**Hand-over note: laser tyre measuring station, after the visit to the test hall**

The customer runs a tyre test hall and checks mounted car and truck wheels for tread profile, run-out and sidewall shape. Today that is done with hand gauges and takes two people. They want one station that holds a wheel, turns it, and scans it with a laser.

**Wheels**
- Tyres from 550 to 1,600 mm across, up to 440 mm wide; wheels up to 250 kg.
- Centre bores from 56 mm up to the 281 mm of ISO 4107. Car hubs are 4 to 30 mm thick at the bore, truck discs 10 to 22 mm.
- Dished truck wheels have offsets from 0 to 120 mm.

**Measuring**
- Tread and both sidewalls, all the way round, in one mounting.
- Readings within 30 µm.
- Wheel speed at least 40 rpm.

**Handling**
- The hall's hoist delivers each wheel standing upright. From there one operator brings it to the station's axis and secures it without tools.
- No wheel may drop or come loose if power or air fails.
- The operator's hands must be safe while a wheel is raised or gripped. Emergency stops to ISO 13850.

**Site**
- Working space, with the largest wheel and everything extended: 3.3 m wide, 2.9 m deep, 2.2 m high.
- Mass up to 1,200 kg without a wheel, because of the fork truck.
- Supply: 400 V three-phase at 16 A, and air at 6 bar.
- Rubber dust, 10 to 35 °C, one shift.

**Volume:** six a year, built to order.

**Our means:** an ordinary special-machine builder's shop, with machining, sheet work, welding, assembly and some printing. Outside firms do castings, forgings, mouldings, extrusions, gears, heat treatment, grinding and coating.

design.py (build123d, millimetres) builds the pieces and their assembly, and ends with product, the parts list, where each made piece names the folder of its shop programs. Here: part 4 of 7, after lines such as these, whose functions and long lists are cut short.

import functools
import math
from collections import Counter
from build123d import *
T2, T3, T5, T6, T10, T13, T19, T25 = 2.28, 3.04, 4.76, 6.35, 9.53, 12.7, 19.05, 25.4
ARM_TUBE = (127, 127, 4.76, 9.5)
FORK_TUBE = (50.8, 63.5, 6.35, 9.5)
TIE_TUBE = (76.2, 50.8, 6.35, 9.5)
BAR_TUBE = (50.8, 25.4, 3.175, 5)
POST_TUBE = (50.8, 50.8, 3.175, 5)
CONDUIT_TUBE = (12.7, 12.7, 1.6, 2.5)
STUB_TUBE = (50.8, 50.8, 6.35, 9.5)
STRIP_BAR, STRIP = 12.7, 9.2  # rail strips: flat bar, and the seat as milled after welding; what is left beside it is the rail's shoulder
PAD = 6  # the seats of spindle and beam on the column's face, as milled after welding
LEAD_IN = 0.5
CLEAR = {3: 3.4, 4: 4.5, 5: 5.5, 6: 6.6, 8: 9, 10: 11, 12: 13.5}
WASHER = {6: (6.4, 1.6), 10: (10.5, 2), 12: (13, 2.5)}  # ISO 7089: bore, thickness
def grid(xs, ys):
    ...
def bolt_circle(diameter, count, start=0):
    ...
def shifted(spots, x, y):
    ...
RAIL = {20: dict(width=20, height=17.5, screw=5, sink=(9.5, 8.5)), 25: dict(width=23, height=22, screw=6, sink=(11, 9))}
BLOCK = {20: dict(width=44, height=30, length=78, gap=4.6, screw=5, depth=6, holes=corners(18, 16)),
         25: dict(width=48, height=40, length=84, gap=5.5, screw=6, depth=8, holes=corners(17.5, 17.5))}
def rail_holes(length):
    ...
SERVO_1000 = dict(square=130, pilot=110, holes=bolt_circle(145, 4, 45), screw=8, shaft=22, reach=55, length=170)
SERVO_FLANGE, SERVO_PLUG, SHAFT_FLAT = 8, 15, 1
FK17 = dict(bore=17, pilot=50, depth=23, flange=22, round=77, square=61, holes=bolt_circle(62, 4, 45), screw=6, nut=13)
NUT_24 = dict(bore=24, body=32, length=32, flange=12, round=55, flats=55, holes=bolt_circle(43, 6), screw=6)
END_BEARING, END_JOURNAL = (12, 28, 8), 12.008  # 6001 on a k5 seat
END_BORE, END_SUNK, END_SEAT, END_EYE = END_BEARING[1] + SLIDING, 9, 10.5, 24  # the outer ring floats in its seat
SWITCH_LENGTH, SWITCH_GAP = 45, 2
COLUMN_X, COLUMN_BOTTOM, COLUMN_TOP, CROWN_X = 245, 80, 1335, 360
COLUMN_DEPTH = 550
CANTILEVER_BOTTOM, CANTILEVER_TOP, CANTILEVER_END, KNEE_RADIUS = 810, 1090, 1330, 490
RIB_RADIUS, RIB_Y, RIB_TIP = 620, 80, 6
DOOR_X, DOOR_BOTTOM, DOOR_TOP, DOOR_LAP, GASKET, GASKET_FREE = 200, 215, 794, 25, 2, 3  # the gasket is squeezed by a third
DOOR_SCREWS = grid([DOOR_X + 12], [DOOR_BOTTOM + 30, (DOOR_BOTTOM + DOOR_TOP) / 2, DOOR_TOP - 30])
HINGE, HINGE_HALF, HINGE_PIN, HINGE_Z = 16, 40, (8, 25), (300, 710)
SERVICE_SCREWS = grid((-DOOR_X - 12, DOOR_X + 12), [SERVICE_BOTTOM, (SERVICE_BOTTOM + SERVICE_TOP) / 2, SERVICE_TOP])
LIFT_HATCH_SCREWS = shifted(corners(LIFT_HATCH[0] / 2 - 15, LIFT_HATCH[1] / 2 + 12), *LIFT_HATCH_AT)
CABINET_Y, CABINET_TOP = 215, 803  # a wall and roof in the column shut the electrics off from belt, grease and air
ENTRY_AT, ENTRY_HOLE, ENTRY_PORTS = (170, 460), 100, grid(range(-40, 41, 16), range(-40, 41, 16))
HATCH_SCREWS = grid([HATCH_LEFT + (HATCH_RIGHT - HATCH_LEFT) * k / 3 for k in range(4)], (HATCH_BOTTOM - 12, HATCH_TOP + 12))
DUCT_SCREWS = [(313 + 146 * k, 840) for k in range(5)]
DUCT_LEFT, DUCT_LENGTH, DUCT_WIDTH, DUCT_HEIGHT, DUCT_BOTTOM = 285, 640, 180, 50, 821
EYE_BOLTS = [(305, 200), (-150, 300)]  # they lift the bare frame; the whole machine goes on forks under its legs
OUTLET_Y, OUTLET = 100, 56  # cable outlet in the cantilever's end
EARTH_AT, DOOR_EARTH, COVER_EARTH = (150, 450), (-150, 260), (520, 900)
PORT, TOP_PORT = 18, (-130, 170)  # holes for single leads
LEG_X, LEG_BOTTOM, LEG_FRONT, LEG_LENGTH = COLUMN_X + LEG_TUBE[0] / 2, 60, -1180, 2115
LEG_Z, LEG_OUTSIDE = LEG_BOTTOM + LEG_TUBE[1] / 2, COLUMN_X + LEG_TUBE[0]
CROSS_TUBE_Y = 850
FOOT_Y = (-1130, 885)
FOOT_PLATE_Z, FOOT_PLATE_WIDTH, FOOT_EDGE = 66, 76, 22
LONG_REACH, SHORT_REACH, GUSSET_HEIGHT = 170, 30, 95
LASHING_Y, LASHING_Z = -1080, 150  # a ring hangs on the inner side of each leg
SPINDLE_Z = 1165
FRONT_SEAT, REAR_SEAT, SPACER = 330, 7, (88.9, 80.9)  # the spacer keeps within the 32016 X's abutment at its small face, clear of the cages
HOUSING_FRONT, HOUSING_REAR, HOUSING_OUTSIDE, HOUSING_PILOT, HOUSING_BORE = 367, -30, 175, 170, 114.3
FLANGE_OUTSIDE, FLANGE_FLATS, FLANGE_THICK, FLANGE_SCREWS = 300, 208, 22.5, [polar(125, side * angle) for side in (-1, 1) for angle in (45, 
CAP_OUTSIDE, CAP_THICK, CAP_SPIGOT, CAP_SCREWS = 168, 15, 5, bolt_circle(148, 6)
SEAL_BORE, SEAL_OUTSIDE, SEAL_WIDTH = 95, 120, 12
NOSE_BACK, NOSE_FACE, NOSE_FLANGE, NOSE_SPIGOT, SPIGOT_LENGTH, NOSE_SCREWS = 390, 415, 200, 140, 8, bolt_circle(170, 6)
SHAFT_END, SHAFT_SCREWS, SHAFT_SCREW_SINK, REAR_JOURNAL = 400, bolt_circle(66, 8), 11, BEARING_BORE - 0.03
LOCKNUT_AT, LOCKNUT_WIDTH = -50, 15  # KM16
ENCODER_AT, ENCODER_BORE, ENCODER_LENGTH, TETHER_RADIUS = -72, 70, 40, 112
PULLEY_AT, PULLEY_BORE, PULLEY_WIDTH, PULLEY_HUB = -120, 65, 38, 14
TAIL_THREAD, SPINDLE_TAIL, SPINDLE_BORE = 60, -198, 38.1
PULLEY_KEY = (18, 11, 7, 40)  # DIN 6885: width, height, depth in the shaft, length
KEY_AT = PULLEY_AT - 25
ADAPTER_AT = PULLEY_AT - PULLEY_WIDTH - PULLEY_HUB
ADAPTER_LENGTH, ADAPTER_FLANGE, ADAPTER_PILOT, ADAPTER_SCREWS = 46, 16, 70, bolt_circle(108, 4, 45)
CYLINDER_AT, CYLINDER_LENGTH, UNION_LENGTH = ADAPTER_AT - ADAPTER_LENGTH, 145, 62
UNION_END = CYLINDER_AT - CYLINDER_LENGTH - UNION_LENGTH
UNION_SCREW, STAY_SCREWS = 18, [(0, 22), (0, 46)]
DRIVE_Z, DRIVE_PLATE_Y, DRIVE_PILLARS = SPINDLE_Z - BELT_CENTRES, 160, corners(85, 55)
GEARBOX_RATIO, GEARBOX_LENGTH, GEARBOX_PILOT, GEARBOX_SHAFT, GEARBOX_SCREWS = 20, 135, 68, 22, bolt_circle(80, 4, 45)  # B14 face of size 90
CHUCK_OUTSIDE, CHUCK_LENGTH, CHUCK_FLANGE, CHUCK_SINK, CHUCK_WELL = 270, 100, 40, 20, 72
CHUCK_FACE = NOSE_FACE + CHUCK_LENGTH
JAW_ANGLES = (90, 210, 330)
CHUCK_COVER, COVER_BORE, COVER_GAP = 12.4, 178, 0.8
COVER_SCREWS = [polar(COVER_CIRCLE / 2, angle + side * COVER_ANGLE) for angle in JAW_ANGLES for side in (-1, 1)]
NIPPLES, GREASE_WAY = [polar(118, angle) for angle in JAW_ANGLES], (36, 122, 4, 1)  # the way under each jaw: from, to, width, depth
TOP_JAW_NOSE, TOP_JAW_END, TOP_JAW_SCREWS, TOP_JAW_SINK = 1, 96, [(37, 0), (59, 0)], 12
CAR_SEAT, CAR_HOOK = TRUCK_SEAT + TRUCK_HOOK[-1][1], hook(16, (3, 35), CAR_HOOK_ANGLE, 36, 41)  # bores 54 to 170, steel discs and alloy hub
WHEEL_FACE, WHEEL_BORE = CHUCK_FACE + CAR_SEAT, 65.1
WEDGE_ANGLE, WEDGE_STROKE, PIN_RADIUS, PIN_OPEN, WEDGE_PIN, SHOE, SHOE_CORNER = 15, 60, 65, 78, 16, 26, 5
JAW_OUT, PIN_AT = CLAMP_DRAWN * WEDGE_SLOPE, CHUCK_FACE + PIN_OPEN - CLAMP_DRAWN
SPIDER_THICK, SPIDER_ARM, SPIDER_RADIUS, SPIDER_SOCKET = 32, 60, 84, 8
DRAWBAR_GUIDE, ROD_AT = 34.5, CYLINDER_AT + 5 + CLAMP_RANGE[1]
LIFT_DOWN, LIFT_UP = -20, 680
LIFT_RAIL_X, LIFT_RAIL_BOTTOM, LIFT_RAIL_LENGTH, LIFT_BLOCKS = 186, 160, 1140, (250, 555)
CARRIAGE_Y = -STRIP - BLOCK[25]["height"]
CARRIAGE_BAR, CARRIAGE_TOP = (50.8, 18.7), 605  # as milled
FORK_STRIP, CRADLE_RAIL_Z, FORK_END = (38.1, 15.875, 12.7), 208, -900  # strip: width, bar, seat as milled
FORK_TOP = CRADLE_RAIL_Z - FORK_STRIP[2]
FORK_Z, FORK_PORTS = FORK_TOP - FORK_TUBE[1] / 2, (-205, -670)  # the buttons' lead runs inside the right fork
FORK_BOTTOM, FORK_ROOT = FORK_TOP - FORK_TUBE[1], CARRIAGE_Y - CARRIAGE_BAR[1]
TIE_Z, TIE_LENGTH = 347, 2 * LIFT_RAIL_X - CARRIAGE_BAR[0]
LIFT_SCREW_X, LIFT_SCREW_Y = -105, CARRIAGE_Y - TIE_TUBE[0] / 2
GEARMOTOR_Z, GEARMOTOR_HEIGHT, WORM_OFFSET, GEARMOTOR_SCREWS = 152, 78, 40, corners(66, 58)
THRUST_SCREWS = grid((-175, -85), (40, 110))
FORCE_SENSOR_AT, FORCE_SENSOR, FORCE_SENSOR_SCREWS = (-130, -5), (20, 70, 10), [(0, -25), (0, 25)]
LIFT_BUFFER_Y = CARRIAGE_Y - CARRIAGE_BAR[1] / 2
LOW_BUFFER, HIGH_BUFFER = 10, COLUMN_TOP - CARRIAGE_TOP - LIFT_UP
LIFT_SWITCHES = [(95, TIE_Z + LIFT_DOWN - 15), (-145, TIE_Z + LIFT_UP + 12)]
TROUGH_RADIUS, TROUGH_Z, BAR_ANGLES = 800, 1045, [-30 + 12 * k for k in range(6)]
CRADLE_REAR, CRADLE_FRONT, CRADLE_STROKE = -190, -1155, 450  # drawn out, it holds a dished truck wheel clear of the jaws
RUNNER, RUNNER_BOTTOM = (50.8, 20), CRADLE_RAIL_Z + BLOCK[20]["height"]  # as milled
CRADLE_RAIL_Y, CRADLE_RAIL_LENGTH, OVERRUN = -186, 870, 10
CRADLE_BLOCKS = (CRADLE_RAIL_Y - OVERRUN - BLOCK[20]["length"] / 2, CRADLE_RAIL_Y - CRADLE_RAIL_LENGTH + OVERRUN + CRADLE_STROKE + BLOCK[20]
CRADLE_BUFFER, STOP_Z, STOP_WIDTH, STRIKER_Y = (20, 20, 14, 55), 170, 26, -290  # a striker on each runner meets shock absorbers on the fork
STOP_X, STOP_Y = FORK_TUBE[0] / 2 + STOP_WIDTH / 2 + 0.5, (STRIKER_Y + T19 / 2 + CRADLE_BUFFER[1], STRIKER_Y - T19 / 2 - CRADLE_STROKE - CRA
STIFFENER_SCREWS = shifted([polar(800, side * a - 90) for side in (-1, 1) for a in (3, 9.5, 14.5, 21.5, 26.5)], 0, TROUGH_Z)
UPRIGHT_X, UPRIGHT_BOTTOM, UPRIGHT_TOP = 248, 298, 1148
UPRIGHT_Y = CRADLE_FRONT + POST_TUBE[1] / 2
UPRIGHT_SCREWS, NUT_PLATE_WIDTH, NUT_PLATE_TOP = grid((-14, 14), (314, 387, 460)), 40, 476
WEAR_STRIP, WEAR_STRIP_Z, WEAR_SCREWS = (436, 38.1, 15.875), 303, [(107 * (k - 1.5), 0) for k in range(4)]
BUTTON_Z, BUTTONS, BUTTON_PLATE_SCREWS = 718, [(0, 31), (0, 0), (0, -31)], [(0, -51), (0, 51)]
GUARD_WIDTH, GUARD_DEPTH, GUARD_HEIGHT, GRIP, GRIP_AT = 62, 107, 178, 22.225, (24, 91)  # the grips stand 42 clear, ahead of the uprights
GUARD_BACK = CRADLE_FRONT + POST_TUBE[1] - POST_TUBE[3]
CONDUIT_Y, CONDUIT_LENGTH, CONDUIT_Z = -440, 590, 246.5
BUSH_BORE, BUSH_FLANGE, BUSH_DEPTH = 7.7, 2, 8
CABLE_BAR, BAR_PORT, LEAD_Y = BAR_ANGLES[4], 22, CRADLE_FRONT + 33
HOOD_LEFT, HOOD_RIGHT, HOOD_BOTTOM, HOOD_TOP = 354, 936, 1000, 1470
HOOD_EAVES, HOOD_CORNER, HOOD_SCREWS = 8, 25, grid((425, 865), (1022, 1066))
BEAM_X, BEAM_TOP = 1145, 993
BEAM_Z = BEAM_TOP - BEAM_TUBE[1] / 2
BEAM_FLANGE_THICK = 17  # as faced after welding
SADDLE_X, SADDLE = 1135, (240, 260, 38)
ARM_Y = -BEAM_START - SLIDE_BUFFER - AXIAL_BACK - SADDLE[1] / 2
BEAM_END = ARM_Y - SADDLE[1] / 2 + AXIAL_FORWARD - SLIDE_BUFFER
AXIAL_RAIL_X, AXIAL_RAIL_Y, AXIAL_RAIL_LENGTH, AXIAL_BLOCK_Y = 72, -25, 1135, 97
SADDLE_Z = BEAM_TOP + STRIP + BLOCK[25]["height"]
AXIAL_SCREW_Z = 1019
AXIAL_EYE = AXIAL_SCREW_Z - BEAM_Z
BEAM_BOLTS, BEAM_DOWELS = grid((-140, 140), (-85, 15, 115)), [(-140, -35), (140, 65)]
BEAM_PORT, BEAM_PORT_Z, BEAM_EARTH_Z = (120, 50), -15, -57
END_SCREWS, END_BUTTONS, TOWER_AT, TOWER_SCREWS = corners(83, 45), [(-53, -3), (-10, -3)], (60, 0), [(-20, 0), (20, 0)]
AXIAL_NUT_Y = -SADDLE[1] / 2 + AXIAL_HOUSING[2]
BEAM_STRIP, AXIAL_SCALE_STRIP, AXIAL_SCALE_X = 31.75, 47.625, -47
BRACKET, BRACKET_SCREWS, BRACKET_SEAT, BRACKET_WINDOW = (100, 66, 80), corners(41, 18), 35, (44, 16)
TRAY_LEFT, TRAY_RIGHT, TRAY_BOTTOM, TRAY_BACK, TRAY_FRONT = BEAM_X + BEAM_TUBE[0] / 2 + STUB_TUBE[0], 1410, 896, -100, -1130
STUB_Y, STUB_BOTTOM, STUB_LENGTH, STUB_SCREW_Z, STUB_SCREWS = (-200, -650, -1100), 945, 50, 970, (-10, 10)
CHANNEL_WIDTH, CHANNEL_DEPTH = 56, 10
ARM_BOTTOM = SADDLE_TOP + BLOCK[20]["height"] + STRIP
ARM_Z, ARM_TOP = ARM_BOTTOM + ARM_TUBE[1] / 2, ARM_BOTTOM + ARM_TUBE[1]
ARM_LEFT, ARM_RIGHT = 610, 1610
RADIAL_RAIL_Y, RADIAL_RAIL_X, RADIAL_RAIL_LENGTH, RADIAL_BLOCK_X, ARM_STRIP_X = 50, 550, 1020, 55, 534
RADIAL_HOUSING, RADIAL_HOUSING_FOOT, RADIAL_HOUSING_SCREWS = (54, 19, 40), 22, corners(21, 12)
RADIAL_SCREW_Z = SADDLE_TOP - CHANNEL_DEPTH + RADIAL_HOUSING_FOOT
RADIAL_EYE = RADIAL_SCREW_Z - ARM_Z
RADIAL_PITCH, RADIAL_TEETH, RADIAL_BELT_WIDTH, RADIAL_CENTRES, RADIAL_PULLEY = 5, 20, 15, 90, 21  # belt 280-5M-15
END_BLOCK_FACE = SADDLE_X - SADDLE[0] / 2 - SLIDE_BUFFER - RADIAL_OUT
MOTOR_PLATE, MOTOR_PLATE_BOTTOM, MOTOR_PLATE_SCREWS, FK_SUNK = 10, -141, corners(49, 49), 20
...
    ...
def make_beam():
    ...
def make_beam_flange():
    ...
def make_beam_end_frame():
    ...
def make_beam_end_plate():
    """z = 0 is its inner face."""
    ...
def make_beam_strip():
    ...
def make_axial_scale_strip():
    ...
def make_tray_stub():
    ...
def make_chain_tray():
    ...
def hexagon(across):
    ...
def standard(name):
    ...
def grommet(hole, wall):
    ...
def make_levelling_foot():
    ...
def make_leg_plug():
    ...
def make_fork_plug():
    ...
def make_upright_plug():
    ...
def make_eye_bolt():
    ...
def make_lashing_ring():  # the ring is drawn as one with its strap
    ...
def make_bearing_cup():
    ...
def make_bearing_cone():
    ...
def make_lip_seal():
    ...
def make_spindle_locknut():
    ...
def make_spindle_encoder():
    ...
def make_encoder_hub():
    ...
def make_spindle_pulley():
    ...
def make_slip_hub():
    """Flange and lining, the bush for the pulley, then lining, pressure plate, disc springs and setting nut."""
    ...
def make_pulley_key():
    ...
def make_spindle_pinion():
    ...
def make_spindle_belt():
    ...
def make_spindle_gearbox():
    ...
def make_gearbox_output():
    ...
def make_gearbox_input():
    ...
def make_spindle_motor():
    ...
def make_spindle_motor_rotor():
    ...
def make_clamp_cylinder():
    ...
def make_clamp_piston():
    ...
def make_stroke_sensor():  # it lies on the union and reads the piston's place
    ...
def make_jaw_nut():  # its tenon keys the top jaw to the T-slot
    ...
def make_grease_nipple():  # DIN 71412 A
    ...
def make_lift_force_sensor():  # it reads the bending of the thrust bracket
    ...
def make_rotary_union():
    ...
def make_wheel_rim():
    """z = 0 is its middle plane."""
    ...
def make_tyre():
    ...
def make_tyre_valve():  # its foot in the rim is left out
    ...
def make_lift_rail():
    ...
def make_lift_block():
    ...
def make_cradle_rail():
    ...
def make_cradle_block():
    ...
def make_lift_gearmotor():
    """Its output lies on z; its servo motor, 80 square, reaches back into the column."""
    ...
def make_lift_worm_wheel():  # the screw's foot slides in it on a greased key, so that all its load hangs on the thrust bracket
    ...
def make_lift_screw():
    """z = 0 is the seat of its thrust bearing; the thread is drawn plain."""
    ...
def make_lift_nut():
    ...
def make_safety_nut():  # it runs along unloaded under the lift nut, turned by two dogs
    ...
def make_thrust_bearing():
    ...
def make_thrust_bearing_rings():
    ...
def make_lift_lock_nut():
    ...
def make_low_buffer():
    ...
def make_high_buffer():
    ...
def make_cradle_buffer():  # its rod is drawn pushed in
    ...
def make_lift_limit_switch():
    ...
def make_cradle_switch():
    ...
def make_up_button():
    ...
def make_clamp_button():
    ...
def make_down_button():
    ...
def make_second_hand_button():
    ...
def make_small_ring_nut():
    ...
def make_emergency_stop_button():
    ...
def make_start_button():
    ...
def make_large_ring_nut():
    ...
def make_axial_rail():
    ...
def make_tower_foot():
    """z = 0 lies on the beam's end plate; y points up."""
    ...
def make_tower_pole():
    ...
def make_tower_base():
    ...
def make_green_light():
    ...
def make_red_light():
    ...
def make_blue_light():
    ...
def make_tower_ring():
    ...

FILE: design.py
@piece
def make_tower_cap():
    return plain_ring(TOWER + 1, 0, 16, 2)


def drive_box():
    width, height, depth = DRIVE_BOX
    with BuildPart() as drive:
        block((width, height + 30, 3))
        block(DRIVE_BOX)
        for y in DRIVE_SOCKETS.values():
            block((16, 20, 10), (0, y, depth))
        for z in range(12, 90, 10):
            block((8, height, 5), (width / 2 - 4, 0, z), Mode.SUBTRACT)
        drill(CLEAR[4], DRIVE_EARS, 3, 3)
    return drive.part


@piece
def make_servo_drive():
    return drive_box()


@piece
def make_swivel_drive():
    return drive_box()


@piece
def make_lift_inverter():
    return drive_box()


def din_rail(length, holes):
    """35 x 7.5 to EN 60715."""
    with BuildPart() as part:
        extrude(Plane.YZ * mirrored((13.5, 0), (13.5, 6.5), (17.5, 6.5), (17.5, 7.5), (12.5, 7.5), (12.5, 1)), amount=length / 2, both=True)
        drill(CLEAR[4], holes, 1, 1)
    return part.part


@piece
def make_din_rail():
    return din_rail(DIN_LENGTH, DIN_SCREWS)


@piece
def make_valve_rail():
    return din_rail(VALVE_RAIL, VALVE_RAIL_SCREWS)


def din_module(name):
    width, height, depth = MODULES[name][2]
    with BuildPart() as module:
        extrude(Plane.YZ * mirrored((height / 2, 4), (height / 2, depth - 12), (height / 2 - 16, depth - 12), (height / 2 - 16, depth)), amount=width / 2, both=True)
        extrude(Plane.YZ * mirrored((13.5, 0), (13.5, 6.5), (17.5, 6.5), (17.5, 7.5)), amount=width, both=True, mode=Mode.SUBTRACT)
    return module.part


@piece
def make_power_supply():
    return din_module("Power supply")


@piece
def make_controller():
    return din_module("Controller")


@piece
def make_input_output_block():
    return din_module("Input output block")


@piece
def make_safety_relay():
    return din_module("Safety relay")


@piece
def make_two_hand_relay():
    return din_module("Two hand relay")


@piece
def make_breaker():
    return din_module("Breaker")


@piece
def make_fuse_module():
    return din_module("Fuse module")


@piece
def make_first_contactor():
    return din_module("First contactor")


@piece
def make_second_contactor():
    return din_module("Second contactor")


@piece
def make_terminal_block():
    return din_module("Terminal block")


@piece
def make_pressure_switch():
    return din_module("Pressure switch")


@piece
def make_clamp_valve():
    return din_module("Clamp valve")


@piece
def make_mains_inlet():  # IEC 60309, 16 A, five poles
    with BuildPart() as inlet:
        lay(centred((75, 75), 0, 0, 8), 0, 8)
        revolve(ring(62, 56, 8, 55))
        boss(52, CENTRE, -25, 25)
        boss(5, bolt_circle(26.5, 5, 270), 8, 36)
        drill(CLEAR[5], INLET_SCREWS, 8, 8)
    return inlet.part


@piece
def make_air_regulator():  # its outlet reaches through the rear plate
    upright = on((0, 0, 28), BACK)
    with BuildPart() as unit:
        lay(centred((70, 40), 0, 0, 4), 0, 8)
        block((40, 40, 48))
        boss(30, CENTRE, upright, 60)
        boss(34, CENTRE, upright * FLIP, 85)
        boss(27, CENTRE, 48, 14)
        boss(12, CENTRE, on((20, -8, 30), RIGHT), 22)
        boss(15, CENTRE, -T13 - 6, T13 + 6)
        drill(CLEAR[5], AIR_SCREWS, 8, 8)
    return unit.part


@piece
def make_network_socket():
    with BuildPart() as socket:
        revolve(section((0, -T13 - 6), (8, -T13 - 6, 1), (8, 8), (9, 8), (9, 24, 2), (4, 24), (4, 8), (0, 8)))
        lay(hexagon(22), 0, 8)
    return socket.part


@piece
def make_main_switch_knob():
    with BuildPart() as knob:
        boss(52, CENTRE, 8, 12)
        lay(slot(56, 14, CENTRE, 90), 8, 36)
    return knob.part


@piece
def make_main_switch():
    with BuildPart() as switch:
        lay(centred((75, 75), 0, 0, 8), 0, 8)
        boss(52, CENTRE, -T13 - 60, T13 + 60)
        drill(CLEAR[5], INLET_SCREWS, 8, 8)
    return switch.part


@piece
def make_filter_fan():
    with BuildPart() as fan:
        lay(centred((120, 120), 0, 0, 6), 0, 38)
        revolve(ring(114, 46, 0, 38), mode=Mode.SUBTRACT)
        for k in range(7):
            with Locations(Rot(0, 0, 360 * k / 7) * Pos(40, 0, 19) * Rot(35, 0, 0)):
                Box(38, 22, 1.5)
        drill(4, FAN_SCREWS, 12, 12)
    return fan.part


@piece
def make_outlet_filter():
    with BuildPart() as unit:
        lay(centred((120, 120), 0, 0, 6), 0, 12)
        lay(centred((96, 96), 0, 0, 4), 0, 4, Mode.SUBTRACT)
        drill(4, FAN_SCREWS, 12, 12)
    return unit.part


@piece
def make_door_gasket():
    with BuildPart() as gasket:
        lay(door_outline(DOOR_BOTTOM, DOOR_TOP), 0, GASKET_FREE)
        lay(frame(-DOOR_X, DOOR_X, DOOR_BOTTOM, DOOR_TOP, 15), 0, GASKET_FREE, Mode.SUBTRACT)
        drill(CLEAR[6], DOOR_SCREWS, GASKET_FREE, GASKET_FREE)
    return gasket.part


@piece
def make_hinge_pin_half():
    with BuildPart() as half:
        revolve(ring(HINGE - 1, 0, -HINGE_HALF, 0, 1))
        revolve(ring(HINGE_PIN[0] - 0.1, 0, -1, HINGE_PIN[1], LEAD_IN))
        lay(frame(-4, 4, -HINGE / 2, 0), 2 - HINGE_HALF, -2)
    return half.part


@piece
def make_hinge_socket_half():
    with BuildPart() as half:
        revolve(ring(HINGE - 1, 0, 0, HINGE_HALF, 1))
        lay(frame(0, HINGE / 2, GASKET - HINGE / 2, 2), 2, HINGE_HALF - 2)
        drill(HINGE_PIN[0], CENTRE, FLIP, HINGE_PIN[1] + 1)
    return half.part

@piece
def make_cable_entry():  # each of its membranes grips one lead
    with BuildPart() as entry:
        for size, low, high in ((ENTRY_HOLE + 10, 0, 5), (ENTRY_HOLE, -T3, 0), (ENTRY_HOLE + 1.2, -T3 - 2, -T3)):
            lay(centred((size, size), 0, 0, 5), low, high)
        drill(10.5, ENTRY_PORTS, 5, 7 + T3)
    return entry.part


@piece
def make_earth_lug():
    with BuildPart() as lug:
        lay(slot(28, 12, [(-8, 0)]), 0, 1)
        block((10, 7, 7), (-17, 0, 0))
        drill(6.4, CENTRE, 1, 1)
    return lug.part


@piece
def make_outlet_grommet():  # its membrane grips each cable and shuts the rest of the hole
    with BuildPart() as part:
        add(grommet(OUTLET, T10))
        boss(OUTLET - 2, CENTRE, -4, 4)
        for across, up, d in LANES.values():
            drill(d + 0.2, [(across, up)], 0, 4)
    return part.part


@piece
def make_column_grommet():  # its membrane grips the leads of buttons and cradle switch
    with BuildPart() as part:
        add(grommet(22, T13))
        boss(20, CENTRE, -T13, 3)
        for across, d in LIFT_LEADS.values():
            drill(d + 0.2, [(-across, 0)], 0, T13)
    return part.part


@piece
def make_top_grommet():
    return grommet(PORT, T13)


@piece
def make_fork_grommet():
    return grommet(PORT, FORK_TUBE[2])


@piece
def make_bar_grommet():
    return grommet(BAR_PORT, BAR_TUBE[2])


@piece
def make_conduit_bush():
    width, _, wall, radius = CONDUIT_TUBE
    with BuildPart() as bush:
        lay(centred(CONDUIT_TUBE, 0, 0, radius), 0, BUSH_FLANGE)
        lay(centred([width - 2 * wall] * 2, 0, 0, radius - wall + 0.3), -BUSH_DEPTH, 0)
        drill(BUSH_BORE, CENTRE, BUSH_FLANGE, BUSH_FLANGE + BUSH_DEPTH)
        fillet(min(bush.edges().filter_by(GeomType.CIRCLE).group_by(Axis.Z)[-1], key=lambda edge: edge.arc_center.length), 1)
    return bush.part


@piece
def make_arm_grommet():
    return grommet(25, ARM_TUBE[2])


# ---------------------------------------------------------------- places

FACE, REAR = on((0, 0, 0), FRONT), on((0, COLUMN_DEPTH, 0), BACK)
INNER_FACE, MIDDLE = on((0, T13, 0), BACK), COLUMN_DEPTH / 2
SIDES, TURNED, LIFT_COVER = (-1, 1), Rot(0, 180, 0), on((-COLUMN_X - T3, 0, 0), RIGHT)


def on_rear(spots, z=0):
    return spread(REAR, [(-x, y) for x, y in spots], z)


def along_spindle(distance, way=FRONT):
    return on((0, -distance, SPINDLE_Z), way)


def beside_forks(y, thickness):
    """Places of flat pieces that stand across the forks at this y, with their x outward."""
    return [on((side * LIFT_RAIL_X, y + side * thickness / 2, 0), (0, -side, 0)) for side in SIDES]


def chain_links(name):
    headings = chain_headings(name)
    return [CHAIN_START[name] * Pos(CHAIN_SIZE[name] * Vector(u, 0, v)) * Rot(0, -heading, 0) for (u, v), heading in zip(pivots(headings), headings)]


def end_turn(name):
    return Location() if name in HANGING_ENDS else FLIP


FEET = [on((side * LEG_OUTSIDE, y, FOOT_PLATE_Z), UP, (side, 0, 0)) for side in (1, -1) for y in FOOT_Y]
FOOT_STUDS = [foot * Pos(reach, 0, -FOOT_PLATE_Z) for foot, reach in zip(FEET, (LONG_REACH, LONG_REACH, SHORT_REACH, SHORT_REACH))]
GUSSETS = [foot * on((0, y + T10 / 2, T19), FRONT) for foot in FEET for y in (-26, 26)]
SPINDLE_AT, CHUCK_AT = along_spindle(0), along_spindle(NOSE_FACE)
CAPS = [along_spindle(HOUSING_FRONT), along_spindle(HOUSING_REAR, BACK)]
TAPERS = [along_spindle(FRONT_SEAT), along_spindle(REAR_SEAT, BACK)]
ADAPTER, CYLINDER, ENCODER = along_spindle(ADAPTER_AT, BACK), along_spindle(CYLINDER_AT), along_spindle(ENCODER_AT, BACK)
STAY = on((0, -UNION_END, SPINDLE_Z + UNION_SCREW), RIGHT)
DRIVE = on((0, DRIVE_PLATE_Y + T10, DRIVE_Z), FRONT)
SPINDLE_MOTOR, PINION = DRIVE * Pos(0, 0, -GEARBOX_LENGTH), on((0, -PULLEY_AT, DRIVE_Z), BACK)
SPIDER = along_spindle(PIN_AT) * Rot(0, 0, JAW_ANGLES[0])
UNION = CYLINDER * Pos(0, 0, -CYLINDER_LENGTH)
JAWS = [along_spindle(CHUCK_FACE) * Rot(0, 0, angle) * Pos(JAW_OUT, 0, 0) for angle in JAW_ANGLES]
WEDGE_PINS = [SPIDER * Rot(0, 0, 120 * k) * on((PIN_RADIUS, 0, 0), FRONT) for k in range(3)]
WHEEL = along_spindle(WHEEL_FACE - WHEEL_OFFSET)

LIFT_RAILS = [on((side * LIFT_RAIL_X, -STRIP, LIFT_RAIL_BOTTOM), FRONT, UP) for side in SIDES]
LIFT_BLOCK_AT = [place for at in LIFT_RAILS for place in spread(at, [(z - LIFT_RAIL_BOTTOM, 0) for z in LIFT_BLOCKS])]
LIFT_AXIS = Pos(LIFT_SCREW_X, LIFT_SCREW_Y, 0)
THRUST, LIFT_NUT = LIFT_AXIS * Pos(0, 0, COLUMN_TOP + T25), LIFT_AXIS * on((0, 0, TIE_Z + TIE_TUBE[1] / 2), UP, FRONT)
CRADLE_RAILS = [on((side * LIFT_RAIL_X, CRADLE_RAIL_Y, CRADLE_RAIL_Z), UP, FRONT) for side in SIDES]
CRADLE_BLOCK_AT = [place for at in CRADLE_RAILS for place in spread(at, [(CRADLE_RAIL_Y - y, 0) for y in CRADLE_BLOCKS])]
CRADLE_FACE = on((0, CRADLE_FRONT - T10, 0), FRONT)
CRADLE_SWITCH = on((-LIFT_RAIL_X - FORK_TUBE[0] / 2, STRIKER_Y, FORK_Z), LEFT)
FORCE_SENSOR_SEAT = Pos(*FORCE_SENSOR_AT, COLUMN_TOP + T25)
CLIPS = [on((x, CARRIAGE_Y - TIE_TUBE[0], TIE_Z), FRONT) for x in TIE_CLIPS]
BARS = {angle: Pos(0, CRADLE_REAR, TROUGH_Z) * Rot(0, -angle, 0) * on((0, 0, -TROUGH_RADIUS - BAR_TUBE[1] / 2), FRONT) for angle in BAR_ANGLES}
BAR_PORTS = [BARS[CABLE_BAR] * wall_of(BAR_TUBE, side) * Pos(0, CRADLE_REAR - LEAD_Y, 0) for side in (FRONT, BACK)]
CONDUIT = on((LIFT_RAIL_X - (RUNNER[0] + CONDUIT_TUBE[0]) / 2, CONDUIT_Y, CONDUIT_Z), FRONT)
BUTTON_PLATES = [on((side * UPRIGHT_X, CRADLE_FRONT, BUTTON_Z), FRONT) for side in SIDES]
BUTTON_AT = spread(BUTTON_PLATES[1], BUTTONS, T3) + spread(BUTTON_PLATES[0], BUTTONS[:1], T3)
GUARDS = [on((side * (UPRIGHT_X + POST_TUBE[0] / 2 + GUARD_WIDTH / 2), GUARD_BACK, BUTTON_Z), (side, 0, 0), FRONT) for side in SIDES]
GRIP_ENDS = [guard * on((GRIP_AT[1], end * GUARD_HEIGHT / 2, GRIP_AT[0] - GUARD_WIDTH / 2), (0, end, 0)) for guard in GUARDS for end in SIDES]

BEAM_FOOT, END_PLATE = on((BEAM_X, -PAD, BEAM_Z), FRONT), on((BEAM_X, BEAM_END, BEAM_Z), FRONT)
AXIAL_RAILS = [on((BEAM_X + side * AXIAL_RAIL_X, AXIAL_RAIL_Y, BEAM_TOP + STRIP), UP, FRONT) for side in SIDES]
AXIAL_AXIS, AXIAL_NUT = on((BEAM_X, -PAD, AXIAL_SCREW_Z), BACK, RIGHT), on((BEAM_X, ARM_Y + AXIAL_NUT_Y, AXIAL_SCREW_Z), BACK)
AXIAL_MOTOR = AXIAL_AXIS * Pos(0, 0, BRACKET[2]) * TURNED
TOWER_FOOT = END_PLATE * Pos(*TOWER_AT, T13)
TOWER_AXIS = Pos(BEAM_X + TOWER_AT[0], BEAM_END - T13 - TOWER_OUT, 0)
LENSES = [TOWER_AXIS * Pos(0, 0, TOWER_BASE_Z + TOWER_BASE + k * (TOWER_LENS + TOWER_RING)) for k in range(3)]
SADDLE_AT = Pos(SADDLE_X, ARM_Y, SADDLE_Z)
READERS = [SADDLE_AT * on((BEAM_X + AXIAL_SCALE_X - SADDLE_X, 0, 0), DOWN, BACK), SADDLE_AT * Pos(RADIAL_READER_X, RADIAL_SCALE_Y, SADDLE[2] - CHANNEL_DEPTH)]

ARM_END = on((ARM_RIGHT, ARM_Y, ARM_Z), RIGHT)
RADIAL_RAILS = [on((RADIAL_RAIL_X, ARM_Y + side * RADIAL_RAIL_Y, ARM_BOTTOM - STRIP), DOWN) for side in SIDES]
RADIAL_AXIS, RADIAL_MOTOR = ARM_END * Pos(0, RADIAL_EYE, MOTOR_PLATE - FK_SUNK), ARM_END * Pos(0, RADIAL_EYE + RADIAL_CENTRES, MOTOR_PLATE)
RADIAL_NUT = on((SADDLE_X + RADIAL_HOUSING[2] / 2, ARM_Y, RADIAL_SCREW_Z), RIGHT, FRONT)
RADIAL_PULLEYS = [RADIAL_MOTOR * Pos(0, 0, PULLEY_OUT - MOTOR_PLATE), ARM_END * Pos(0, RADIAL_EYE, PULLEY_OUT) * Rot(0, 0, 90)]
FIXED_BEARINGS = [AXIAL_AXIS, RADIAL_AXIS]
END_BEARINGS = [END_PLATE * Pos(0, AXIAL_EYE, END_SUNK - END_BEARING[2]), on((END_BLOCK_FACE - END_SUNK, ARM_Y, RADIAL_SCREW_Z), RIGHT)]
NUT_PLATES = [on((CHEEK_AT[0], ARM_Y + side * (ARM_TUBE[0] / 2 - ARM_TUBE[2]), CHEEK_AT[1]), (0, -side, 0), LEFT) for side in SIDES]
HEAD, ROOF = Pos(SWIVEL_X, ARM_Y, ARM_BOTTOM), Pos(SWIVEL_X, ARM_Y, HEAD_TOP - T6)
LASER_AT, REDUCER = Pos(SWIVEL_X, ARM_Y, SWIVEL_PLATE_TOP), HEAD * Rot(0, 0, PLUG_ANGLE + 90)
SWIVEL_MOTOR = REDUCER * Pos(0, 0, -REDUCER_LENGTH) * Rot(0, 0, -90)
STOP_BOX_AT, SPLITTER = Pos(STOP_BOX_X, ARM_Y, HEAD_TOP), Pos(SPLITTER_X, ARM_Y, ARM_BOTTOM + HEAD_FLOOR)


def on_cheeks(spots, z=T6):
    return [on((x, ARM_Y + side * (ARM_TUBE[0] / 2 + z), height), (0, side, 0)) for side in SIDES for x, height in spots]


CHAIN_START = {"lift": on((LIFT_CHAIN_X, -LINK_HEIGHT / 2, LIFT_CHAIN_Z), FRONT, UP),
               "axial": on((AXIAL_CHAIN_X, AXIAL_ANCHOR_Y - LINK / 2, TRAY_BOTTOM + T2 + LINK_HEIGHT / 2), UP, FRONT),
               "radial": on((POST_X + POST_ANCHOR + LINK / 2, ARM_Y, POST_TOP - T6 - LINK_HEIGHT / 2), DOWN),
               "cradle": on((CRADLE_CHAIN_X, CRADLE_CHAIN_Y, FORK_BOTTOM + SMALL * LINK_HEIGHT / 2), UP, BACK)}
ANCHORS = [CHAIN_START[name] * place for name, (_, _, along, span) in CHAIN.items()
           for place in (Pos(-CHAIN_SIZE[name] * LINK, 0, 0), Pos(along, 0, span) * TURNED * end_turn(name))]

PANEL_BACK = on((0, PANEL_Y, PANEL_Z), BACK)
PANEL_FACE = PANEL_BACK * Pos(0, 0, T5)
DRIVES, DIN_RAILS = spread(PANEL_FACE, grid(DRIVE_SPOTS, [DRIVE_ROW])), [*spread(PANEL_FACE, grid([0], DIN_ROWS)), Pos(*VALVE_RAIL_AT, CABINET_TOP)]
DOOR_FACE = COLUMN_DEPTH + GASKET
HINGES = [Pos(-DOOR_X - DOOR_LAP - HINGE / 2, COLUMN_DEPTH + HINGE / 2, z) for z in HINGE_Z]
MODULE_AT = {name: DIN_RAILS[row] * Pos(x, 0, 0) for name, (x, row, _) in MODULES.items()}
# Earth points, with the paint masked: frame, beam and arm, then door and cover
EARTHS = [Pos(*EARTH_AT, COLUMN_BOTTOM + T10), on((BEAM_X, -PAD, BEAM_Z + BEAM_EARTH_Z), BACK, RIGHT), NUT_PLATES[1] * Pos(0, 0, T10),
          *[on((x, y, z), FRONT) for (x, z), y in ((DOOR_EARTH, DOOR_FACE), (COVER_EARTH, COLUMN_DEPTH))]]


def screws(name, places, spots=CENTRE, z=0, turn=Location()):
    """Copies of a standard part at these spots of one place, or of each of several."""
    return [at * standard(name) for place in (places if isinstance(places, list) else [places]) for at in spread(place, spots, z, turn)]


def rail_screws(name, places, size, length):
    return screws(name, places, rail_holes(length), RAIL[size]["height"] - RAIL[size]["sink"][1])


if __name__ == "__main__":
    assembly = Compound(children=[
        # Frame
        on((0, T13, 0), FRONT) * make_front_plate(),  # Front plate-1
        on((0, COLUMN_DEPTH, 0), FRONT) * make_rear_plate(),  # Rear plate-1
        on((-COLUMN_X, 0, 0), RIGHT) * make_left_wall(),  # Left wall-1
        on((COLUMN_X, MIDDLE, (COLUMN_BOTTOM + CANTILEVER_BOTTOM) / 2), LEFT) * make_right_wall(),  # Right wall-1
        on((CROWN_X, MIDDLE, (CANTILEVER_TOP + COLUMN_TOP - T13) / 2), LEFT) * make_crown_wall(),  # Crown wall-1
        Pos(0, MIDDLE, COLUMN_BOTTOM) * make_column_floor(),  # Column floor-1
        Pos(0, 0, COLUMN_TOP - T13) * make_column_top(),  # Column top-1
        Pos((COLUMN_X + CANTILEVER_END) / 2 - T10, MIDDLE, CANTILEVER_BOTTOM) * make_cantilever_floor(),  # Cantilever floor-1
        Pos((CROWN_X + CANTILEVER_END) / 2 - T10, MIDDLE, CANTILEVER_TOP - T10) * make_cantilever_top(),  # Cantilever top-1
        on((CANTILEVER_END - T10, 0, 0), RIGHT) * make_cantilever_end(),  # Cantilever end-1
        on((COLUMN_X, RIB_Y + T10, CANTILEVER_BOTTOM), FRONT) * make_knee_rib(),  # Knee rib-1
        *[on((side * LEG_X, LEG_FRONT, LEG_Z), BACK) * make_leg() for side in SIDES],  # Leg
        on((-COLUMN_X, CROSS_TUBE_Y, LEG_Z), RIGHT) * make_cross_tube(),  # Cross tube-1
        *[at * make_long_foot_plate() for at in FEET[:2]],  # Long foot plate
        *[at * make_short_foot_plate() for at in FEET[2:]],  # Short foot plate
        *[at * make_long_gusset() for at in GUSSETS[:4]],  # Long gusset
        *[at * make_short_gusset() for at in GUSSETS[4:]],  # Short gusset
        *[at * Pos(0, 0, -STRIP) * make_lift_strip() for at in LIFT_RAILS],  # Lift strip
        *[Pos(side * LIFT_RAIL_X, LIFT_BUFFER_Y, FORK_BOTTOM + LIFT_DOWN - LOW_BUFFER - T19) * make_stop_lug() for side in SIDES],  # Stop lug
        *[at * make_drive_pillar() for at in spread(INNER_FACE, shifted(DRIVE_PILLARS, 0, DRIVE_Z))],  # Drive pillar
        on((0, 0, 0), RIGHT) * make_cabinet_wall(),  # Cabinet wall-1
        *[at * make_panel_pillar() for at in spread(on((0, CABINET_Y + T3, 0), BACK), shifted(PANEL_PILLARS, 0, PANEL_Z))],  # Panel pillar
        SPINDLE_AT * make_spindle_pad(),  # Spindle pad-1
        BEAM_FOOT * Pos(0, 0, -PAD) * make_beam_pad(),  # Beam pad-1
        INNER_FACE * Pos(0, SPINDLE_Z + TETHER_RADIUS, 0) * make_encoder_pillar(),  # Encoder pillar-1
        *[on((side * LEG_X, y, LEG_Z), way) * make_leg_plug() for y, way in ((LEG_FRONT, FRONT), (LEG_FRONT + LEG_LENGTH, BACK)) for side in SIDES],  # Leg plug
        *[on((side * COLUMN_X, LASHING_Y, LASHING_Z), (-side, 0, 0)) * make_lashing_ring() for side in SIDES],  # Lashing ring
        *[at * make_levelling_foot() for at in FOOT_STUDS],  # Levelling foot
        *screws("Foot nut", FOOT_STUDS, z=FOOT_PLATE_Z, turn=FLIP),  # Foot nut
        *[Pos(x, y, COLUMN_TOP) * make_eye_bolt() for x, y in EYE_BOLTS],  # Eye bolt
        *screws("Eye bolt nut", Pos(0, 0, COLUMN_TOP - T13), EYE_BOLTS, 0, FLIP),  # Eye bolt nut
        on((0, DOOR_FACE + T3, 0), FRONT) * make_rear_door(),  # Rear door-1
        on((0, DOOR_FACE, 0), FRONT) * make_door_gasket(),  # Door gasket-1
        *[at * make_hinge_pin_half() for at in HINGES],  # Hinge pin half
        *[at * make_hinge_socket_half() for at in HINGES],  # Hinge socket half
        *screws("Door screw", on_rear(DOOR_SCREWS, GASKET + T3)),  # Door screw
        on((0, COLUMN_DEPTH + T3, 0), FRONT) * make_service_cover(),  # Service cover-1
        on((0, COLUMN_DEPTH + T3, 0), FRONT) * make_cantilever_cover(),  # Cantilever cover-1
        LIFT_COVER * make_lift_cover(),  # Lift cover-1
        *screws("Cover screw", on_rear(HATCH_SCREWS + SERVICE_SCREWS, T3) + spread(LIFT_COVER, LIFT_HATCH_SCREWS, 0, FLIP)),  # Cover screw
        on((DUCT_LEFT, T13, DUCT_BOTTOM), RIGHT) * make_cable_duct(),  # Cable duct-1
        *screws("Duct screw", FACE, DUCT_SCREWS),  # Duct screw
        *screws("Duct nut", FACE, DUCT_SCREWS, -T13 - T3, FLIP),  # Duct nut
        Pos(0, 0, HOOD_BOTTOM) * make_hood_back(),  # Hood back-1
        Pos(0, 0, HOOD_TOP + T3) * make_hood_roof(),  # Hood roof-1
        Pos(0, 0, HOOD_TOP + T3) * make_roof_skirt(),  # Roof skirt-1
        Pos(0, 0, HOOD_BOTTOM) * make_hood_shelf(),  # Hood shelf-1
        Pos(0, 0, HOOD_BOTTOM) * make_shelf_skirt(),  # Shelf skirt-1
        *screws("Hood screw", FACE, HOOD_SCREWS, T3),  # Hood screw
        # Spindle
        SPINDLE_AT * make_spindle_housing(),  # Spindle housing-1
        SPINDLE_AT * Pos(0, 0, PAD) * make_housing_flange(),  # Housing flange-1
        *screws("Housing screw", SPINDLE_AT, FLANGE_SCREWS, PAD + FLANGE_THICK),  # Housing screw
        *[at * make_bearing_cup() for at in TAPERS],  # Bearing cup
        *[at * make_bearing_cone() for at in TAPERS],  # Bearing cone
        *[at * make_bearing_cap() for at in CAPS],  # Bearing cap
        *[at * Pos(0, 0, CAP_THICK - SEAL_WIDTH) * make_lip_seal() for at in CAPS],  # Lip seal
        *screws("Cap screw", CAPS, CAP_SCREWS, CAP_THICK),  # Cap screw
        SPINDLE_AT * make_spindle(),  # Spindle-1
        SPINDLE_AT * make_nose_flange(),  # Nose flange-1
        *screws("Nose screw", SPINDLE_AT, SHAFT_SCREWS, NOSE_FACE + SPIGOT_LENGTH - SHAFT_SCREW_SINK),  # Nose screw
        along_spindle(REAR_SEAT) * make_preload_spacer(),  # Preload spacer-1
        along_spindle(LOCKNUT_AT) * make_seal_sleeve(),  # Seal sleeve-1
        along_spindle(LOCKNUT_AT, BACK) * make_spindle_locknut(),  # Spindle locknut-1
        ENCODER * make_spindle_encoder(),  # Spindle encoder-1
        ENCODER * make_encoder_hub(),  # Encoder hub-1
        *screws("Encoder set screw, thread lock", ENCODER * on((0, ENCODER_BORE / 2 + 10, ENCODER_LENGTH + 3.7), BACK)),  # Encoder set screw, thread lock
        *screws("Tether screw", ENCODER, [(0, TETHER_RADIUS)], 1.5),  # Tether screw
        SPINDLE_AT * on((0, PULLEY_BORE / 2 - PULLEY_KEY[2], KEY_AT), BACK, UP) * make_pulley_key(),  # Pulley key-1
        along_spindle(PULLEY_AT, BACK) * make_slip_hub(),  # Slip hub-1
        along_spindle(PULLEY_AT, BACK) * make_spindle_pulley(),  # Spindle pulley-1
        along_spindle(PULLEY_AT - PULLEY_WIDTH / 2) * make_spindle_belt(),  # Spindle belt-1
        DRIVE * make_drive_plate(),  # Drive plate-1
        *screws("Drive plate washer", DRIVE, DRIVE_PILLARS, 0, FLIP),  # Drive plate washer
        *screws("Drive plate screw", DRIVE, DRIVE_PILLARS, -WASHER[10][1], FLIP),  # Drive plate screw
        DRIVE * make_spindle_gearbox(),  # Spindle gearbox-1
        DRIVE * make_gearbox_output(),  # Gearbox output-1
        DRIVE * make_gearbox_input(),  # Gearbox input-1
        *screws("Gearbox screw", DRIVE, GEARBOX_SCREWS, T10),  # Gearbox screw
        PINION * make_spindle_pinion(),  # Spindle pinion-1
        *screws("Pinion set screw, thread lock", PINION * on((0, GEARBOX_SHAFT / 2 + 12, PULLEY_WIDTH / 2), BACK)),  # Pinion set screw, thread lock
        SPINDLE_MOTOR * make_spindle_motor(),  # Spindle motor-1
        SPINDLE_MOTOR * make_spindle_motor_rotor(),  # Spindle motor rotor-1
        *screws("Gearbox set screw, thread lock", SPINDLE_MOTOR * on((0, SERVO_1000["shaft"] / 2 - SHAFT_FLAT + 8, 20), BACK)),  # Gearbox set screw, thread lock
        *screws("Spindle motor screw", SPINDLE_MOTOR, SERVO_1000["holes"], -SERVO_FLANGE, FLIP),  # Spindle motor screw
        # Rim clamp
        ADAPTER * make_cylinder_adapter(),  # Cylinder adapter-1
        *screws("Adapter screw, thread lock", CYLINDER, ADAPTER_SCREWS, ADAPTER_FLANGE),  # Adapter screw, thread lock
        *screws("Adapter set screw", ADAPTER * on((TAIL_THREAD / 2 + 12, 0, 14), RIGHT)),  # Adapter set screw
        CYLINDER * make_clamp_cylinder(),  # Clamp cylinder-1
        CYLINDER * make_clamp_piston(),  # Clamp piston-1
        UNION * make_rotary_union(),  # Rotary union-1
        UNION * make_stroke_sensor(),  # Stroke sensor-1
        STAY * make_union_stay(),  # Union stay-1
        *screws("Union screw", STAY * on((T3, 0, 0), RIGHT)),  # Union screw
        *screws("Stay screw", Pos(0, -UNION_END, COLUMN_TOP - T13 - T3), STAY_SCREWS, 0, FLIP),  # Stay screw
        along_spindle(ROD_AT) * make_drawbar(),  # Drawbar-1
        CHUCK_AT * make_chuck_body(),  # Chuck body-1
        *screws("Chuck screw", CHUCK_AT, NOSE_SCREWS, CHUCK_LENGTH - CHUCK_SINK),  # Chuck screw
        *[at * make_grease_nipple() for at in spread(CHUCK_AT, NIPPLES, CHUCK_LENGTH - CHUCK_FLANGE, FLIP)],  # Grease nipple
        SPIDER * make_wedge_spider(),  # Wedge spider-1
        *screws("Draw screw, thread lock", SPIDER, z=SPIDER_THICK / 2),  # Draw screw, thread lock
        *screws("Wedge pin", WEDGE_PINS, z=-SPIDER_ARM / 2),  # Wedge pin
        *[at * Rot(0, 0, -WEDGE_ANGLE) * make_wedge_shoe() for at in WEDGE_PINS],  # Wedge shoe

        *[at * make_jaw() for at in JAWS],  # Jaw
        *[at * make_top_jaw() for at in JAWS],  # Top jaw
        *[at * make_jaw_nut() for at in JAWS],  # Jaw nut
        *screws("Top jaw screw", JAWS, TOP_JAW_SCREWS, CAR_SEAT - TOP_JAW_SINK),  # Top jaw screw
        *[along_spindle(CHUCK_FACE) * Rot(0, 0, angle) * make_chuck_cover() for angle in JAW_ANGLES],  # Chuck cover
        *screws("Chuck cover screw, thread lock", along_spindle(CHUCK_FACE), COVER_SCREWS, CHUCK_COVER),  # Chuck cover screw, thread lock
        WHEEL * make_wheel_rim(),  # Wheel rim-1
        WHEEL * make_tyre(),  # Tyre-1
        WHEEL * Pos(0, -VALVE_RADIUS, RIM_LEDGE) * make_tyre_valve(),  # Tyre valve-1
        # Lift
        *[at * make_lift_rail() for at in LIFT_RAILS],  # Lift rail
        *rail_screws("Lift rail screw", LIFT_RAILS, 25, LIFT_RAIL_LENGTH),  # Lift rail screw
        *[at * make_lift_block() for at in LIFT_BLOCK_AT],  # Lift block
        *[on((side * LIFT_RAIL_X, CARRIAGE_Y, FORK_BOTTOM), FRONT, UP) * make_carriage_bar() for side in SIDES],  # Carriage bar
        *screws("Carriage screw", LIFT_BLOCK_AT, BLOCK[25]["holes"], BLOCK[25]["height"] + CARRIAGE_BAR[1]),  # Carriage screw
        *[on((side * LIFT_RAIL_X, FORK_ROOT, FORK_Z), FRONT) * make_fork() for side in SIDES],  # Fork
        *[on((side * LIFT_RAIL_X, FORK_END, FORK_Z), FRONT) * make_fork_plug() for side in SIDES],  # Fork plug
        *[at * Pos(0, 0, -FORK_STRIP[2]) * make_fork_strip() for at in CRADLE_RAILS],  # Fork strip
        *[on((LIFT_RAIL_X - FORK_TUBE[0] / 2, y, FORK_Z), LEFT) * make_fork_grommet() for y in FORK_PORTS],  # Fork grommet
        Pos(0, 0, FORK_BOTTOM - T5) * make_chain_shelf(),  # Chain shelf-1
        CRADLE_SWITCH * make_cradle_switch(),  # Cradle switch-1
        *[on((side * LIFT_RAIL_X + T10 / 2, FORK_ROOT, FORK_TOP), LEFT) * make_fork_gusset() for side in SIDES],  # Fork gusset
        *[at * make_fork_lug() for y, way in zip(STOP_Y, (1, -1)) for at in beside_forks(y + way * T13 / 2, T13)],  # Fork lug
        on((-TIE_LENGTH / 2, LIFT_SCREW_Y, TIE_Z), RIGHT) * make_carriage_tie(),  # Carriage tie-1
        on((LIFT_CHAIN_X, CARRIAGE_Y - TIE_TUBE[0], LIFT_ANCHOR_Z), FRONT) * make_lift_chain_bracket(),  # Lift chain bracket-1
        LIFT_AXIS * Pos(0, 0, GEARMOTOR_Z) * make_lift_gearmotor(),  # Lift gearmotor-1
        LIFT_AXIS * Pos(0, 0, GEARMOTOR_Z) * make_lift_worm_wheel(),  # Lift worm wheel-1
        *screws("Gearmotor screw", FACE, shifted(GEARMOTOR_SCREWS, LIFT_SCREW_X + WORM_OFFSET, GEARMOTOR_Z), 10),  # Gearmotor screw
        THRUST * make_lift_screw(),  # Lift screw-1
        LIFT_NUT * make_lift_nut(),  # Lift nut-1
        LIFT_NUT * make_safety_nut(),  # Safety nut-1
        *screws("Lift nut screw", LIFT_NUT, NUT_24["holes"], NUT_24["flange"]),  # Lift nut screw
        Pos(0, 0, COLUMN_TOP) * make_thrust_bracket(),  # Thrust bracket-1
        *screws("Thrust bracket screw", Pos(0, 0, COLUMN_TOP), THRUST_SCREWS, T25),  # Thrust bracket screw
        FORCE_SENSOR_SEAT * make_lift_force_sensor(),  # Lift force sensor-1
        *screws("Force sensor screw", FORCE_SENSOR_SEAT, FORCE_SENSOR_SCREWS, FORCE_SENSOR[2]),  # Force sensor screw
        Pos(*TOP_PORT, COLUMN_TOP) * make_top_grommet(),  # Top grommet-1
        THRUST * make_thrust_bearing(),  # Thrust bearing-1
        THRUST * make_thrust_bearing_rings(),  # Thrust bearing rings-1
        *screws("Thrust bearing screw", THRUST, FK17["holes"], FK17["flange"]),  # Thrust bearing screw
        THRUST * Pos(0, 0, FK17["flange"] + 0.5) * make_lift_lock_nut(),  # Lift lock nut-1
        *[Pos(side * LIFT_RAIL_X, LIFT_BUFFER_Y, FORK_BOTTOM + LIFT_DOWN - LOW_BUFFER) * make_low_buffer() for side in SIDES],  # Low buffer
        Pos(-LIFT_RAIL_X, LIFT_BUFFER_Y, COLUMN_TOP) * FLIP * make_high_buffer(),  # High buffer-1
        *[at * make_lift_limit_switch() for at in spread(FACE, LIFT_SWITCHES, -CARRIAGE_Y - SWITCH_GAP)],  # Lift limit switch
        *screws("Switch nut", FACE, LIFT_SWITCHES),  # Switch nut
        # Cradle
        *[at * make_cradle_rail() for at in CRADLE_RAILS],  # Cradle rail
        *rail_screws("Cradle rail screw", CRADLE_RAILS, 20, CRADLE_RAIL_LENGTH),  # Cradle rail screw
        *[at * make_cradle_block() for at in CRADLE_BLOCK_AT],  # Cradle block
        *[on((side * (LIFT_RAIL_X + STOP_X), y, STOP_Z), way) * make_cradle_buffer() for y, way in zip(STOP_Y, (FRONT, BACK)) for side in SIDES],  # Cradle buffer
        on((0, CRADLE_REAR + T13, 0), FRONT) * make_cradle_rear_plate(),  # Cradle rear plate-1
        on((0, CRADLE_REAR + T13 + T6, 0), FRONT) * make_cradle_stiffener(),  # Cradle stiffener-1
        *screws("Stiffener screw", on((0, CRADLE_REAR, 0), FRONT), STIFFENER_SCREWS),  # Stiffener screw
        on((0, CRADLE_FRONT, 0), FRONT) * make_cradle_front_plate(),  # Cradle front plate-1
        *[at * make_cradle_bar() for angle, at in BARS.items() if angle != CABLE_BAR],  # Cradle bar
        BARS[CABLE_BAR] * make_cable_bar(),  # Cable bar-1
        *[at * make_bar_grommet() for at in BAR_PORTS],  # Bar grommet
        CONDUIT * make_lead_conduit(),  # Lead conduit-1
        *[CONDUIT * end * make_conduit_bush() for end in (FLIP, Pos(0, 0, CONDUIT_LENGTH))],  # Conduit bush
        *[on((side * LIFT_RAIL_X, CRADLE_REAR, RUNNER_BOTTOM), UP, FRONT) * make_cradle_runner() for side in SIDES],  # Cradle runner
        *[at * make_cradle_striker() for at in beside_forks(STRIKER_Y, T19)],  # Cradle striker
        on((0, CRADLE_ANCHOR_Y, 0), FRONT) * make_cradle_chain_bracket(),  # Cradle chain bracket-1
        *screws("Runner screw", CRADLE_BLOCK_AT, BLOCK[20]["holes"], BLOCK[20]["height"] + RUNNER[1]),  # Runner screw
        on((0, CRADLE_FRONT, WEAR_STRIP_Z), BACK) * make_wear_strip(),  # Wear strip-1
        *screws("Wear strip screw", CRADLE_FACE, shifted(WEAR_SCREWS, 0, WEAR_STRIP_Z)),  # Wear strip screw
        *[Pos(side * UPRIGHT_X, UPRIGHT_Y, UPRIGHT_BOTTOM) * make_upright() for side in SIDES],  # Upright
        *[on((side * UPRIGHT_X, CRADLE_FRONT + POST_TUBE[2], 0), BACK) * make_upright_nut_plate() for side in SIDES],  # Upright nut plate
        *[Pos(side * UPRIGHT_X, UPRIGHT_Y, UPRIGHT_TOP) * make_upright_plug() for side in SIDES],  # Upright plug
        *screws("Upright screw", spread(CRADLE_FACE, grid((-UPRIGHT_X, UPRIGHT_X), [0])), UPRIGHT_SCREWS),  # Upright screw
        *[at * make_grip_guard() for at in GUARDS],  # Grip guard
        *[at * Pos(0, 0, -T3) * FLIP * make_grip() for at in GRIP_ENDS[::2]],  # Grip
        *screws("Grip screw", GRIP_ENDS),  # Grip screw
        BUTTON_PLATES[0] * make_left_button_plate(),  # Left button plate-1
        BUTTON_PLATES[1] * make_right_button_plate(),  # Right button plate-1
        *screws("Button plate screw", BUTTON_PLATES, BUTTON_PLATE_SCREWS, T3),  # Button plate screw
        BUTTON_AT[0] * make_clamp_button(),  # Clamp button-1
        BUTTON_AT[1] * make_up_button(),  # Up button-1
        BUTTON_AT[2] * make_down_button(),  # Down button-1
        BUTTON_AT[3] * make_second_hand_button(),  # Second hand button-1
        *[at * Pos(0, 0, -T3) * FLIP * make_small_ring_nut() for at in BUTTON_AT],  # Small ring nut
        # Axial beam
        BEAM_FOOT * make_beam_flange(),  # Beam flange-1
        BEAM_FOOT * Pos(0, 0, BEAM_FLANGE_THICK) * make_beam(),  # Beam-1
        END_PLATE * Pos(0, 0, -T13) * make_beam_end_frame(),  # Beam end frame-1
        AXIAL_RAILS[0] * Pos(0, 0, -STRIP) * make_axial_scale_strip(),  # Axial scale strip-1
        AXIAL_RAILS[1] * Pos(0, 0, -STRIP) * make_beam_strip(),  # Beam strip-1
        *[Pos(TRAY_LEFT - STUB_TUBE[0] / 2, y, STUB_BOTTOM) * make_tray_stub() for y in STUB_Y],  # Tray stub
        *screws("Beam washer", BEAM_FOOT, BEAM_BOLTS, BEAM_FLANGE_THICK),  # Beam washer
        *screws("Beam screw", BEAM_FOOT, BEAM_BOLTS, BEAM_FLANGE_THICK + WASHER[12][1]),  # Beam screw
        *screws("Beam dowel", BEAM_FOOT, BEAM_DOWELS, -PAD - T13),  # Beam dowel
        END_PLATE * make_beam_end_plate(),  # Beam end plate-1
        *screws("End plate screw", END_PLATE, END_SCREWS, T13),  # End plate screw
        END_PLATE * Pos(*END_BUTTONS[0], T13) * make_emergency_stop_button(),  # Emergency stop button-1
        END_PLATE * Pos(*END_BUTTONS[1], T13) * make_start_button(),  # Start button-1
        *[at * make_large_ring_nut() for at in spread(END_PLATE, END_BUTTONS, T13 - 5, FLIP)],  # Large ring nut
        TOWER_FOOT * make_tower_foot(),  # Tower foot-1
        *screws("Tower screw", TOWER_FOOT, TOWER_SCREWS, 10),  # Tower screw
        TOWER_AXIS * Pos(0, 0, BEAM_Z + 12) * make_tower_pole(),  # Tower pole-1
        TOWER_AXIS * Pos(0, 0, TOWER_BASE_Z) * make_tower_base(),  # Tower base-1
        LENSES[0] * make_green_light(),  # Green light-1
        LENSES[1] * make_red_light(),  # Red light-1
        LENSES[2] * make_blue_light(),  # Blue light-1
        *[at * Pos(0, 0, TOWER_LENS) * make_tower_ring() for at in LENSES[:2]],  # Tower ring
        LENSES[2] * Pos(0, 0, TOWER_LENS) * make_tower_cap(),  # Tower cap-1
        on((TRAY_LEFT, TRAY_BACK, TRAY_BOTTOM), FRONT) * make_chain_tray(),  # Chain tray-1
        *screws("Tray screw", on((TRAY_LEFT + T2, 0, STUB_SCREW_Z), RIGHT), [(y + side, 0) for y in STUB_Y for side in STUB_SCREWS]),  # Tray screw
        *[at * make_axial_rail() for at in AXIAL_RAILS],  # Axial rail
